**Kick-off: 500 ml pear-shaped separatory funnel**

Teaching and synthesis labs need a funnel for parting two liquids that do not mix. They shake the charge, let it settle, draw the lower layer off through a tap at the bottom and pour the upper layer from the neck. We plan 20,000 a year.

What it must do:
- Take a 500 ml charge with at least 50 ml of free space.
- Show the boundary between the layers. With 10 ml of the lower layer left, the boundary is at most 30 mm across.
- Withstand water, ethanol, acetone, dichloromethane (1.33 kg/l) and acid at room temperature, and 121 °C in an autoclave when taken apart.
- Hold the 0.2 bar that shaking raises. A finger may hold the top closure. The user must be able to release the pressure with the funnel inverted.
- Let air in while draining, with the top closure still in place.
- Drain 500 ml of water within 2 minutes. The tap keeps any setting, stays in when inverted and turns with 200 N mm or less.
- Stand no taller than 420 mm closed, and weigh no more than 320 g empty.

What it must fit:
- Support rings 70 to 80 mm inside, entered from above with the tap fitted.
- Our size 24/26 joint at the neck: ISO 383 taper 1:10, 24 mm at the mouth, 26 mm long.
- Receiver necks 12 mm clear, reaching at least 60 mm into them.

Cost: €16 or less, ex works.

We are a scientific glassworks. We have two flame-working benches on a single shift, and they are the bottleneck. Our grinding wheels and gauges cover 1:10 tapers only, and there is no budget for another set.

## Design

**What the liquids and the hand demand**

Dichloromethane rules out most clear plastics, and the boundary must be seen, so every piece the sample touches is borosilicate glass 3.3. I use 7 MPa as the working tensile limit for annealed glass.

The loads are small. A full charge of dichloromethane weighs 6.5 N. Shaking pressure puts 0.02 × 47.5 / 2 = 0.5 MPa of hoop stress in a 95 mm bulb with a 2 mm wall. The hand on the tap matters more, because its torque bends the thin throat above it.

**How steep a cone**

The cone sets both the sharpness of the cut and the height. At 25° a side, 10 ml leaves a boundary about 33 mm across, which is too wide. At 8° a side, the cone of a 600 ml bulb is about 270 mm tall and takes the funnel past 420 mm, even without a straight belly.

I choose 14.3° a side. The boundary at 10 ml is then about 27 mm across and the cone rises 163 mm. The bulb is 95 mm across and holds about 600 ml to the neck. A 70 mm ring touches the cone 218 mm above the stem's tip and an 80 mm ring at 237 mm, both on the straight cone.

The wall is 2 mm. A 3 mm wall would add roughly 85 g to a funnel of 278 g and break the mass limit.

**A tap from the wheels we have**

A PTFE plug would need no grease. But it wants a polished barrel and a steeper taper than 1:10, for which we have no wheels, and it adds a turned piece to the cost. A glass plug lapped into a glass barrel uses the 1:10 tooling and expands with its seat.

The seat is 30 mm long and runs from 14.5 to 11.5 mm. The plug's bore is 3 mm:
- Flow is 7.1 mm² × 0.7 × √(2 × 9.81 × 0.135) m/s, or about 8 ml/s, so 500 ml takes about a minute.
- A 2 mm bore has 0.44 of the area and would take over two minutes.

On a 1:10 cone, 0.05 mm of diameter moves the plug 0.5 mm along its axis. The ports are therefore 4 mm, so the bore stays inside them when the plug seats 0.5 mm off. At the bore the plug is 13 mm across. The bore leaves the ports after about 31° of turn, and at 90° there are 6.7 mm of ground glass between each port and the bore's edge.

**Holding the plug with a known pull**

The plug must stay in when the funnel is inverted, yet turn easily. A 1:10 cone multiplies axial pull by about 20, so the pull must not depend on the user's fingers. A nut tightened straight onto a washer at 100 N mm could pull with about 45 N. That gives 900 N on the cone and nearly 600 N mm at the wing (900 × 0.1 × 6.5), about three times the limit. A rubber ring would soften the pull, but solvents swell it.

So the nut locks on the end of the plug's threaded tail, and a stainless steel 316 spring alone sets the pull. The spring is 12.5 mm free and 5.5 mm fitted, at 1.6 N/mm, which gives 11 N. That puts 220 N on the grease. With a friction of 0.1 at rest, the plug needs 220 × 0.1 × 6.5 = 143 N mm, and the washer's drag brings it to about 160 N mm.

The polypropylene washer runs on the barrel's small end. Its D-shaped hole keys it to a flat on the tail, so the barrel's drag does not reach the nut and unscrew it. The nut stands 1.2 mm off the barrel and 1.0 mm off the washer, so a plug that stands 0.5 mm proud still leaves both clear.

**Air in, with the stopper on**

A separate vent tap would cost another flame seal. Instead, a 2 mm hole goes through the neck 17 mm below the rim, and a groove runs up the stopper from its lower end to that height. With the groove turned away, ground glass covers the hole. Half a turn lines them up. A pip in the head's dish marks the groove's side, so a finger can tell open from shut.

Gas pressure inside is released through the tap with the funnel inverted.

**The stem**

The stem is 10 mm outside with a 1.5 mm wall, which enters a 12 mm neck. It is cut at 45° so that drops gather at one point, and the edge is fire-polished.

**Ten minutes at the flame**

Some 90 funnels a day over two benches leave about ten minutes of flame work each. That decides how the glass is made:
- **Vessel.** The bulb is blown in a mould, so its shape costs no bench time. Only the barrel and the stem are sealed on by flame. Whether both seals and the tip's fire-polishing fit into ten minutes has yet to be timed at the bench, before release. The shape stays round, with 1.5 mm fillets where throat and stem meet the barrel. After annealing, the vent is drilled and both seats are ground.
- **Stopper and plug.** Both are pressed in split dies, then annealed and ground. The dishes, groove, flat and wing all release along the die's pull. The tail's thread is a round 8 × 1.5 mm, coarse enough to press. The plug's bore is drilled.
- **Washer and nut.** These are injection moulded in polypropylene, which bears the autoclave and stays outside the sample's path. The nut needs an unscrewing core, which this volume can carry.
- **Spring.** It is coiled from hard-drawn wire with closed ends. The only thing bought ready for use is the grease.

**Putting it together**

1. Wash the grit from the ground faces and grease the plug.
2. Push the plug into the barrel's wide end.
3. Slide the washer onto the tail, flat to flat, then the spring.
4. Screw the nut home, four turns, finger tight.
5. Seat the stopper with its groove away from the hole, and test with water.

**Check against the brief**

- Charge and free space: met, about 100 ml free.
- Boundary at 10 ml: met, about 27 mm.
- Liquids and autoclave: met by the glass, with the pieces apart for the autoclave. How long the grease lasts in solvents is to be tested.
- 0.2 bar: to be tested. The straight belly sees 0.5 MPa; the flatter shoulder sees up to 0.02 × 47.5 / (2 × sin 23°) = 1.2 MPa, plus bending at its curve. The stopper sees 0.02 × π × 12² = 9 N and may lift at about 7 N, so it relies on the finger the brief allows.
- Pressure release when inverted: met, through the tap.
- Air while draining: met, by half a turn of the stopper.
- Draining: about a minute by calculation; to be tested.
- Tap stays in and keeps its setting: met by spring and friction.
- Tap torque: met when greased, about 172 N mm with the plug 0.5 mm proud. Missed if solvent strips the grease, when it may reach 640 N mm with the plug as proud. The throat then sees 640 / 136 mm³ = 4.7 MPa. At its 1.5 mm fillet the bore is still only 4 mm, so 640 / 168 mm³ and a notch factor of about 1.5 give 5.7 MPa. Both are under the 7 MPa limit. The grease is therefore a perfluoropolyether thickened with PTFE, which none of the brief's liquids dissolves; it costs more than silicone grease. Before release, a tap greased with it must be tested, and still turn from rest with 200 N mm or less after dichloromethane has run through it.
- Height: met, 377 mm.
- Mass: met, 278 g.
- Rings: met. The tap is 65 mm long. Shut, with its wing flat, it needs a circle of about 69 mm, so it just passes a 70 mm ring.
- Neck joint: met, 24 mm at the mouth, 1:10, 26 mm long.
- Receivers: met, the stem has 70 mm below the wing and stays under 11 mm across there.
- Cost: not costed, so the €16 is still open; pieces, bench time, grinding and grease must be priced before release. The mould-blown bulb, pressed plug and stopper, existing wheels and moulded retainer serve it.

I accept three weak spots. The grease touches the sample and must be renewed. Each plug fits only the barrel it was lapped into. Nothing stops the tap at shut, and it opens again every half turn, so the user must watch the wing.

design.py (build123d, millimetres) builds the pieces and their assembly, and ends with product, the parts list, where each made piece names the folder of its shop programs. Its other words: bodies: what moves as one, the first standing still; joints: a tree, each at 0 in the pose drawn; after: joints that move first; holds_by: the pair that keeps a setting, or hand, or load; stops: copies that meet at the end of a range; springs: their two ends; order: each copy with the way it comes from, and how far; show: about six seconds of the product at work; stands: false if it is held, hung or bolted down; mounted: what a wall, door or bench holds; comes_out: pulls right out; carries: the load of its use; yearly: how many are made in a year; spec: the ratings, loads, sizes and flows of such a product; turn: leaves its place by turning.

FILE: design.py
"""Pear-shaped separatory funnel, 500 ml, with a vented glass stopper and a glass stopcock."""
from math import atan, degrees, radians, tan

from build123d import *


TAPER = 1 / 20  # on the radius: ground cones are 1:10 on the diameter

# Bulb; heights are from the stem's tip
BULB_R = 47.5
WALL = 2
CONE_ANGLE, SHOULDER_ANGLE = 14.3, 23
THROAT_R, THROAT_Z = 6, 104
THROAT_BLEND, BELLY_BLEND, SHOULDER_BLEND, NECK_BLEND = 50, 68, 33, 7

# Neck, with its socket: ISO 383 taper, size 24, 26 long
RIM_Z = 344
JOINT_R, JOINT_L, LEAD_IN = 12, 26, 0.5
NECK_R, NECK_Z = 14, 312
BEAD_R, BEAD_H = 16.5, 6.5
VENT_D, VENT_MOUTH, VENT_DROP = 2, 3.5, 17

# Barrel, with its seat: ISO 4785 size 3, 14.5 x 30
COCK_Z = 86
SEAT_R, BARREL_L = 7.25, 30
EDGE_BREAK = 0.3  # at the seat's small end, where the washer runs
BORE_D = 3
PORT_D, PORT_Z = 4, 8.5  # wider than the bore, as the plug is lapped in to its depth within 0.5
SEAL_BLEND = 1.5

# Stem
STEM_R, STEM_WALL, STEM_FLARE, BEVEL = 5, 1.5, 0.6, 45
POINT_Z, TIP_ROUND = -0.5, 0.4  # the bevel's point, before fire-polishing rounds it

# Stopper; heights are from the rim
DISC_R, DISC_Z = 13, 20
DISC_T = 7
DISH_R, DISH_DEPTH = 8.5, 0.8
KNOB_R, KNOB_FOOT, KNOB_TOP = 7.3, 5, 15.5
DISC_BLEND = 1.5
CROWN = 0.6  # the draft of the lower end
GROOVE_R = 1.5  # vent groove
PIP_R = 1.3  # in the dish on the groove's side, so that a finger tells open from shut

# Plug; lengths are from its bore
PLUG_SHORT = 2  # the cone ends inside the barrel, so that it seats before it meets the washer
SHANK_R, WING_BLEND = 5.3, 2
WING_ROOT, WING_TIP, WING_END, WING_SPAN = 21.5, 25.5, 34.5, 32
WING_T, WING_DRAFT = 6.5, 3
THREAD_D, PITCH, THREAD_L = 8, 1.5, 10  # round thread; it ends short of the washer
FLAT = 2.8  # from the axis; it keys the washer

# Retainer: the nut locks on the tail's end, and the spring alone sets the pull on the plug
WASHER_D, WASHER_T, KEY_PLAY = 13.5, 1.5, 0.15
SPRING_D, WIRE, COILS, FREE_L, FITTED_L = 10.5, 0.8, 2.5, 12.5, 5.5  # 1.6 N/mm, 11 N as fitted
NUT_L, NUT_GAP = 14, 1.2
FLOAT = 1  # from nut to washer: less than the gap, so that the nut never rubs on the barrel
SKIRT_R, RIDGE_R, SKIRT_L = 7.7, 8, 3.7
GRIP_R, GRIP_Z, GRIP_DRAFT = 7.2, 4.5, 3
RIBS, FLUTE_R, FLUTE_DEPTH = 24, 0.55, 0.4
SIDE_ROOM, CAP_T = 0.2, 2.1  # round washer and spring, and the closed end
DRAFT = 1

HALF = BARREL_L / 2
BELLY_Z = THROAT_Z + (BULB_R - THROAT_R) / tan(radians(CONE_ANGLE))
SHOULDER_Z = NECK_Z - (BULB_R - NECK_R) * tan(radians(SHOULDER_ANGLE))
HEEL_Z = POINT_Z + 2 * STEM_R * tan(radians(BEVEL))
CONE_END, CONE_TOP = PLUG_SHORT - HALF, HALF + 0.5
VENT_Z = RIM_Z - VENT_DROP
VENT_R = NECK_R + TAPER * (VENT_Z - NECK_Z)
SPRING_X = -HALF - WASHER_T
NUT_X = -HALF - NUT_GAP
TAIL_END = NUT_X - NUT_L + CAP_T
RECESS_R, RECESS_L = WASHER_D / 2 + SIDE_ROOM, NUT_X - SPRING_X + FLOAT
POCKET_R, POCKET_L = SPRING_D / 2 + SIDE_ROOM, NUT_X - SPRING_X + FITTED_L
GRIP_END_R = GRIP_R - (NUT_L - GRIP_Z) * tan(radians(GRIP_DRAFT))
LEAN = tan(radians(DRAFT))
DISH_Y = DISC_T / 2 - DISH_DEPTH

# Planes whose y is the axis of a round form
UPRIGHT = Plane.XZ
COCK_PLANE = Plane((0, 0, 0), x_dir=(0, 1, 0), z_dir=(0, 0, -1))
STEM_PLANE = Plane((0, 0, COCK_Z), x_dir=(1, 0, 0), z_dir=(0, 1, 0))
DISC_PLANE = Plane.XY.offset(DISC_Z)


def joint_r(depth):
    """Radius of socket and stopper at that depth under the rim."""
    return JOINT_R - TAPER * depth


def seat_r(x):
    """Radius of seat and plug at x."""
    return SEAT_R - TAPER * (HALF - x)


# Profiles of round forms: (radius, place along the axis[, radius of that corner])
BULB = [(THROAT_R, COCK_Z), (THROAT_R, THROAT_Z, THROAT_BLEND), (BULB_R, BELLY_Z, BELLY_BLEND),
        (BULB_R, SHOULDER_Z, SHOULDER_BLEND), (NECK_R, NECK_Z, NECK_BLEND),
        (NECK_R + 1.1, RIM_Z - BEAD_H - 0.7, 1.5), (BEAD_R, RIM_Z - BEAD_H + 0.7, 1.5),
        (BEAD_R, RIM_Z, 2), (0, RIM_Z)]
BARREL = [(0, -HALF), (7.9, -HALF, 0.5), (8, -13.9, 0.8), (9.7, -12, 1.8), (8.2, -10, 1.5),  # small ring
          (9.8, 7.5, 2), (13.3, 11.7, 3), (10, HALF, 1.5), (0, HALF)]  # large ring
STEM = [(STEM_R + STEM_FLARE, 0), (STEM_R + STEM_FLARE, 10, 30), (STEM_R, 18, 30), (STEM_R, COCK_Z - POINT_Z)]
STEM_ROOM = [(PORT_D / 2, 0), (PORT_D / 2, PORT_Z, 1), (STEM_R - STEM_WALL, PORT_Z + 2.5, 2), (STEM_R - STEM_WALL, COCK_Z + 1)]
DISC = [(DISH_R - 3, -DISH_Y, 5), (DISH_R, -DISC_T / 2, 5), (DISC_R, -DISC_T / 2, 3.4),
        (DISC_R, DISC_T / 2, 3.4), (DISH_R, DISC_T / 2, 5), (DISH_R - 3, DISH_Y, 5),
        (PIP_R + DISH_DEPTH / 2, DISH_Y, 1), (PIP_R - DISH_DEPTH / 2, DISC_T / 2, 1)]
WASHER = [(WASHER_D / 2, 0), (WASHER_D / 2 - WASHER_T * LEAN, WASHER_T - LEAD_IN), (WASHER_D / 2 - LEAD_IN, WASHER_T)]
NUT = [(SKIRT_R, 0), (RIDGE_R, SKIRT_L), (GRIP_R, GRIP_Z), (GRIP_END_R, NUT_L, 0.6)]
NUT_ROOM = [(RECESS_R + RECESS_L * LEAN, 0), (RECESS_R, RECESS_L, 0.5),
            (POCKET_R + POCKET_L * LEAN, RECESS_L, 0.4), (POCKET_R, POCKET_L, 0.2),
            (THREAD_D / 2 + 0.3, POCKET_L), (THREAD_D / 2, POCKET_L + 0.3), (THREAD_D / 2, NUT_L - CAP_T, 0.5)]


def bulb_room(stock=0):
    """From the upper port to the mouth, with that much glass left in the socket."""
    lift, drop = WALL * tan(radians(CONE_ANGLE / 2)), WALL * tan(radians(45 - SHOULDER_ANGLE / 2))
    return [(PORT_D / 2, COCK_Z - 1), (PORT_D / 2, COCK_Z + PORT_Z, 1), (THROAT_R - WALL, COCK_Z + PORT_Z + 3, 2),
            (THROAT_R - WALL, THROAT_Z + lift, THROAT_BLEND - 2 * WALL),
            (BULB_R - WALL, BELLY_Z + lift, BELLY_BLEND - WALL),
            (BULB_R - WALL, SHOULDER_Z - drop, SHOULDER_BLEND - WALL), (NECK_R - WALL, NECK_Z - drop, NECK_BLEND),
            (joint_r(JOINT_L) - stock, RIM_Z - JOINT_L), (joint_r(LEAD_IN) - stock, RIM_Z - LEAD_IN),
            (JOINT_R + LEAD_IN + 1, RIM_Z + 1)]


def barrel_room(stock=0):
    """The tapered seat and its two lead-ins, with that much glass left in it."""
    end = HALF - LEAD_IN
    return [(seat_r(-end) + 2 * EDGE_BREAK, -HALF - LEAD_IN), (seat_r(-end) - stock, stock * LEAD_IN / EDGE_BREAK - end),
            (seat_r(end) - stock, end - stock), (seat_r(end) + 2 * LEAD_IN, HALF + LEAD_IN)]


def turned(profile, plane=UPRIGHT):
    """The solid between a profile and its axis."""
    points = [(0, profile[0][1]), *(p[:2] for p in profile), (0, profile[-1][1])]
    with BuildPart(mode=Mode.PRIVATE) as form:
        with BuildSketch(plane) as section:
            Polygon(*dict.fromkeys(points), align=None)
            for r, z, radius in (p for p in profile if len(p) == 3):
                fillet(section.vertices().sort_by_distance((r, z, 0))[0], radius)
        revolve(axis=Axis(plane.origin, plane.y_dir))
    return form.part


def make_vessel():
    cock_plane = COCK_PLANE.offset(-COCK_Z)
    with BuildPart() as vessel:
        add(turned(BARREL, cock_plane))
        add(turned(BULB))
        add(turned(STEM, STEM_PLANE))
        fillet(vessel.edges().filter_by(GeomType.BSPLINE), SEAL_BLEND)  # where throat and stem meet the barrel
        add(turned(bulb_room()), mode=Mode.SUBTRACT)
        add(turned(STEM_ROOM, STEM_PLANE), mode=Mode.SUBTRACT)
        add(turned(barrel_room(), cock_plane), mode=Mode.SUBTRACT)
        with BuildSketch(Plane.XZ):  # drip tip
            with Locations((STEM_R, POINT_Z)):
                Rectangle(8 * STEM_R, 2 * STEM_R, rotation=-BEVEL, align=(Align.CENTER, Align.MAX))
        extrude(amount=2 * STEM_R, both=True, mode=Mode.SUBTRACT)
        fillet(vessel.edges().filter_by(GeomType.ELLIPSE), TIP_ROUND)
        with Locations(Plane.XZ.offset(VENT_R)), Locations((0, VENT_Z)):  # vent hole
            CounterSinkHole(VENT_D / 2, VENT_MOUTH / 2, depth=NECK_R, counter_sink_angle=90)
    return vessel.part


def make_stopper(stock=0):
    """Its cone has the ISO 383 taper, size 24, 26 long."""
    body = [(0, -JOINT_L - CROWN), (joint_r(JOINT_L) + stock, -JOINT_L, 0.6), (JOINT_R + stock, 0),
            (KNOB_R, KNOB_FOOT, 3), (KNOB_R, KNOB_TOP, KNOB_R - 0.5)]
    with BuildPart() as stopper:
        add(turned(DISC, DISC_PLANE))
        add(turned(body))
        fillet(stopper.edges(Select.NEW), DISC_BLEND)
        # Half a turn lays this groove under the vent hole
        with Locations(Pos(0, joint_r(VENT_DROP), -VENT_DROP) * Rot(-degrees(atan(TAPER)), 0, 0)):
            add(turned([(GROOVE_R, -JOINT_L), (GROOVE_R, GROOVE_R, GROOVE_R - 0.2)]), mode=Mode.SUBTRACT)
    return stopper.part


def make_plug(stock=0, bored=True):
    body = [(THREAD_D / 2 - 0.7, TAIL_END), (THREAD_D / 2, TAIL_END + 0.7), (THREAD_D / 2, CONE_END, 0.8),
            (seat_r(CONE_END) + stock, CONE_END, 0.5), (seat_r(CONE_TOP) + stock, CONE_TOP),
            (SHANK_R, CONE_TOP + 2.5, 4), (SHANK_R, WING_ROOT + 1, 2), (1, WING_TIP + 4)]
    with BuildPart() as plug:
        with BuildSketch(Plane.XZ) as wing:
            Polygon((WING_ROOT, 1 - SHANK_R), (WING_TIP, -WING_SPAN / 2), (WING_END, -WING_SPAN / 2),
                    (WING_END, WING_SPAN / 2), (WING_TIP, WING_SPAN / 2), (WING_ROOT, SHANK_R - 1), align=None)
            fillet(wing.vertices().filter_by(lambda v: v.X > WING_ROOT), 2)
        extrude(amount=WING_T / 2, both=True, taper=WING_DRAFT)
        fillet(plug.faces().filter_by(Plane.XZ).edges(), 1.2)
        add(turned(body, COCK_PLANE))
        fillet(plug.edges(Select.NEW), WING_BLEND)
        with BuildSketch():  # the tail's flat, with a round run-out
            with Locations((CONE_END, FLAT)):
                RectangleRounded(-TAIL_END, THREAD_D, 1, align=(Align.MAX, Align.MIN))
        extrude(amount=THREAD_D, both=True, mode=Mode.SUBTRACT)
        if bored:
            Hole(BORE_D / 2)
    return plug.part


def make_washer():
    with BuildPart() as washer:
        add(turned(WASHER))
        with BuildSketch():  # D-hole: the washer turns with the plug, so the barrel's drag stays off spring and nut
            Circle(THREAD_D / 2 + KEY_PLAY)
            with Locations((0, FLAT + KEY_PLAY)):
                Rectangle(THREAD_D, THREAD_D, align=(Align.CENTER, Align.MIN), mode=Mode.SUBTRACT)
        extrude(amount=WASHER_T, taper=-DRAFT, mode=Mode.SUBTRACT)
    return washer.part


def make_spring():
    with BuildPart() as spring:
        with BuildSketch():
            Circle(SPRING_D / 2)
            Circle(SPRING_D / 2 - WIRE, mode=Mode.SUBTRACT)
        extrude(amount=FITTED_L)
    return spring.part


def make_nut():
    flute = Pos(GRIP_R + FLUTE_R - FLUTE_DEPTH, 0, GRIP_Z) * Rot(0, -GRIP_DRAFT, 0) * turned([(FLUTE_R, 0, FLUTE_R - 0.1), (FLUTE_R, NUT_L)])
    with BuildPart() as nut:
        add(turned(NUT))
        add(turned(NUT_ROOM), mode=Mode.SUBTRACT)
        with PolarLocations(0, RIBS):
            add(flute, mode=Mode.SUBTRACT)
    return nut.part


if __name__ == "__main__":
    outward = Rot(0, -90, 0)
    assembly = Compound(children=[
        Location() * make_vessel(),  # Vessel-1
        Pos(0, 0, RIM_Z) * make_stopper(),  # Stopper-1
        Pos(0, 0, COCK_Z) * make_plug(),  # Plug-1
        Pos(-HALF, 0, COCK_Z) * outward * make_washer(),  # Washer-1
        Pos(SPRING_X, 0, COCK_Z) * outward * make_spring(),  # Spring-1
        Pos(NUT_X, 0, COCK_Z) * outward * make_nut(),  # Nut-1
    ])

GLASS = "borosilicate glass 3.3"
STAINLESS = "stainless steel 316"
TAIL_THREAD = {"male": True, "d": THREAD_D, "pitch": PITCH, "from": [TAIL_END, 0, 0], "to": [TAIL_END + THREAD_L, 0, 0]}
NUT_THREAD = {"male": False, "d": THREAD_D, "pitch": PITCH, "from": [0, 0, POCKET_L], "to": [0, 0, NUT_L - CAP_T]}
NUT_OFF = round(360 * (NUT_L - CAP_T - POCKET_L) / PITCH)
STOPPER_OUT, PLUG_OUT, RETAINER_OFF = 30, 45, 15

COCK = [0, 0, COCK_Z]
WING = {"grip": "Plug-1", "at": [(WING_TIP + WING_END) / 2, 0, COCK_Z], "hold": "Vessel-1"}
HEAD = {"grip": "Stopper-1", "at": [0, 0, RIM_Z + DISC_Z], "hold": "Vessel-1"}
CAP = {"grip": "Nut-1", "at": [NUT_X - (GRIP_Z + NUT_L) / 2, 0, COCK_Z], "hold": "Plug-1", "by": ["Spring-1", ["Nut-1", "Plug-1"]]}
# The spring's 11 N load the cone with 220 N; its greased friction is 0.1 at rest and 0.07 running, the washer's 0.2
COCK_DRAG = ["Spring-1", ["Plug-1", "Vessel-1"], ["Washer-1", "Vessel-1"], "grease"]
NECK_DRAG = [["Stopper-1", "Vessel-1"], "wedging of the taper, by less than a micron"]  # the hand seats it with 8 N

product = {
    "name": "Pear-shaped separatory funnel, 500 ml",
    "yearly": 20000,
    "pieces": {  # the ground faces of the clear pieces are frosted
        "Vessel": {"folder": "vessel", "material": GLASS, "finish": "clear"},
        "Stopper": {"folder": "stopper", "material": GLASS, "finish": "clear"},
        "Plug": {"folder": "plug", "material": GLASS, "finish": "clear", "threads": [TAIL_THREAD]},
        "Washer": {"folder": "washer", "material": "PP", "finish": "white plastic"},
        "Spring": {"folder": "spring", "material": STAINLESS, "finish": "stainless steel"},
        "Nut": {"folder": "nut", "material": "PP", "finish": "#1c1f9a plastic", "threads": [NUT_THREAD]},
    },
    "bodies": {"vessel": ["Vessel-1"], "stopper": ["Stopper-1"], "plug": ["Plug-1"], "washer": ["Washer-1"], "nut": ["Nut-1"]},
    "joints": [
        # Plug, washer, spring and nut turn as one, all round
        {"name": "cock", "type": "hinge", "on": "vessel", "moves": "washer", "at": COCK, "axis": [1, 0, 0], "holds_by": ["Plug-1", "Vessel-1"]},
        # With nut and spring off, the plug draws out of washer and barrel; the washer, then loose, stays in its place
        {"name": "plug", "type": "slide", "on": "washer", "moves": "plug", "at": COCK, "axis": [1, 0, 0], "range": [0, PLUG_OUT],
         "comes_out": True, "after": {"nut": NUT_OFF}},
        {"name": "nut", "type": "screw", "on": "plug", "moves": "nut", "at": COCK, "axis": [-1, 0, 0], "pitch": PITCH,
         "range": [0, NUT_OFF], "comes_out": True, "holds_by": ["Nut-1", "Plug-1"]},
        # The stopper sinks until its taper wedges, whatever the scatter; a finger holds it against gas pressure
        {"name": "stopper", "type": "turn-slide", "on": "vessel", "moves": "stopper", "at": [0, 0, RIM_Z], "axis": [0, 0, 1],
         "range": {"slide": [0, STOPPER_OUT], "turn": [-180, 180]}, "comes_out": True, "holds_by": ["Stopper-1", "Vessel-1"]},
    ],
    "stops": [{"joint": "nut", "at": 0, "between": ["Nut-1", "Plug-1"]}],
    "springs": [{"copy": "Spring-1", "from": ["washer", [SPRING_X, 0, COCK_Z]], "to": ["nut", [SPRING_X - FITTED_L, 0, COCK_Z]]}],
    "order": [
        {"put": ["Vessel-1"]},
        {"put": ["Plug-1"], "from": [1, 0, 0], "travel": PLUG_OUT},
        {"put": ["Washer-1"], "from": [-1, 0, 0], "travel": RETAINER_OFF},
        {"put": ["Spring-1"], "from": [-1, 0, 0], "travel": RETAINER_OFF},
        {"put": ["Nut-1"], "from": [-1, 0, 0], "travel": RETAINER_OFF},  # screwed home, finger tight
        {"put": ["Stopper-1"], "from": [0, 0, 1], "travel": STOPPER_OUT},
    ],
    "show": [
        {"move": {"cock": 90}, "seconds": 1},
        {"move": {"stopper.slide": STOPPER_OUT}, "seconds": 1.2},
        {"move": {"stopper.slide": 0}, "seconds": 1.2},
        {"move": {"stopper.turn": 180}, "seconds": 1.4},
        {"move": {"cock": 0}, "seconds": 1.2},
    ],
    "carries": [{"on": ["Vessel-1"], "newtons": 6.5}],  # 500 ml of dichloromethane
    "stands": False,
    "mounted": ["Vessel-1"],  # it only rests in a support ring, or is held in the hands
    "spec": {
        "size": [95, 95, 377],
        "grams": 278,
        "mates": [],
        "wetted": ["Vessel-1", "Stopper-1", "Plug-1"],
        "meets": ["water", "ethanol", "acetone", "dichloromethane", "acid", "autoclave"],
        "range_c": [5, 121],  # it works at room temperature, and is autoclaved only in pieces
        "bar": 0.2,  # while it is shaken, until it is vented
        "flows": [
            {"of": "water", "bar": 0.2, "in": [0, 0, NECK_Z], "out": [0, 0, HEEL_Z], "open": {"cock": 0}, "shut": {"cock": 90}, "bore": BORE_D},
            {"of": "air", "bar": 0.2, "in": [0, -NECK_R, VENT_Z], "out": [0, 0, NECK_Z],
             "open": {"stopper.turn": 180, "cock": 90}, "shut": {"stopper.turn": 0, "cock": 90}, "bore": 1},
        ],
        "acts": [
            {"act": "shut stopcock", "joint": "cock", "from": 0, "to": 90, **WING, "by": COCK_DRAG,
             "curve": [[0, 0], [2, 160], [6, 115], [90, 115]], "source": "worked"},
            {"act": "ground joint", "joint": "stopper.slide", "from": 0, "to": STOPPER_OUT, **HEAD, "by": NECK_DRAG,
             "curve": [[0, 0], [0.05, 7], [0.3, 0.35], [STOPPER_OUT, 0.35]], "source": "worked"},
            {"act": "seat ground joint", "joint": "stopper.slide", "from": STOPPER_OUT, "to": 0, **HEAD, "by": NECK_DRAG,
             "curve": [[STOPPER_OUT, -0.35], [0.3, -0.35], [0, 8]], "source": "worked"},
            {"act": "lift", "mate": "support ring", "from": 0, "to": 150, "grip": "Vessel-1", "at": [0, 0, VENT_Z], "by": ["weight"],
             "curve": [[0, 0], [1, 2.7], [150, 2.7]], "source": "worked"},
            {"act": "turn stopper to vent", "joint": "stopper.turn", "from": 0, "to": 180, **HEAD, "by": NECK_DRAG,
             "curve": [[0, 0], [2, 80], [10, 30], [180, 30]], "source": "worked"},
            {"act": "open stopcock to vent or drain", "joint": "cock", "from": 90, "to": 0, **WING, "by": COCK_DRAG,
             "curve": [[90, 0], [88, 160], [84, 115], [0, 115]], "source": "worked"},
            {"act": "unscrew nut", "joint": "nut", "from": 0, "to": NUT_OFF, **CAP,
             "curve": [[0, 60], [15, 17], [NUT_OFF, 1]], "source": "worked"},
            {"act": "pull plug to grease it", "joint": "plug", "from": 0, "to": PLUG_OUT, **WING, "by": [["Plug-1", "Vessel-1"], "grease"],
             "curve": [[0, 0], [0.1, 10], [2, 0.5], [PLUG_OUT, 0.2]], "source": "worked"},
            {"act": "refit plug", "joint": "plug", "from": PLUG_OUT, "to": 0, **WING, "by": [["Plug-1", "Vessel-1"], "grease"],
             "curve": [[PLUG_OUT, 0.2], [2, 0.5], [0, 5]], "source": "worked"},
            {"act": "set nut", "joint": "nut", "from": NUT_OFF, "to": 0, **CAP,
             "curve": [[NUT_OFF, 1], [15, 23], [0, 100]], "source": "worked"},
        ],
    },
}
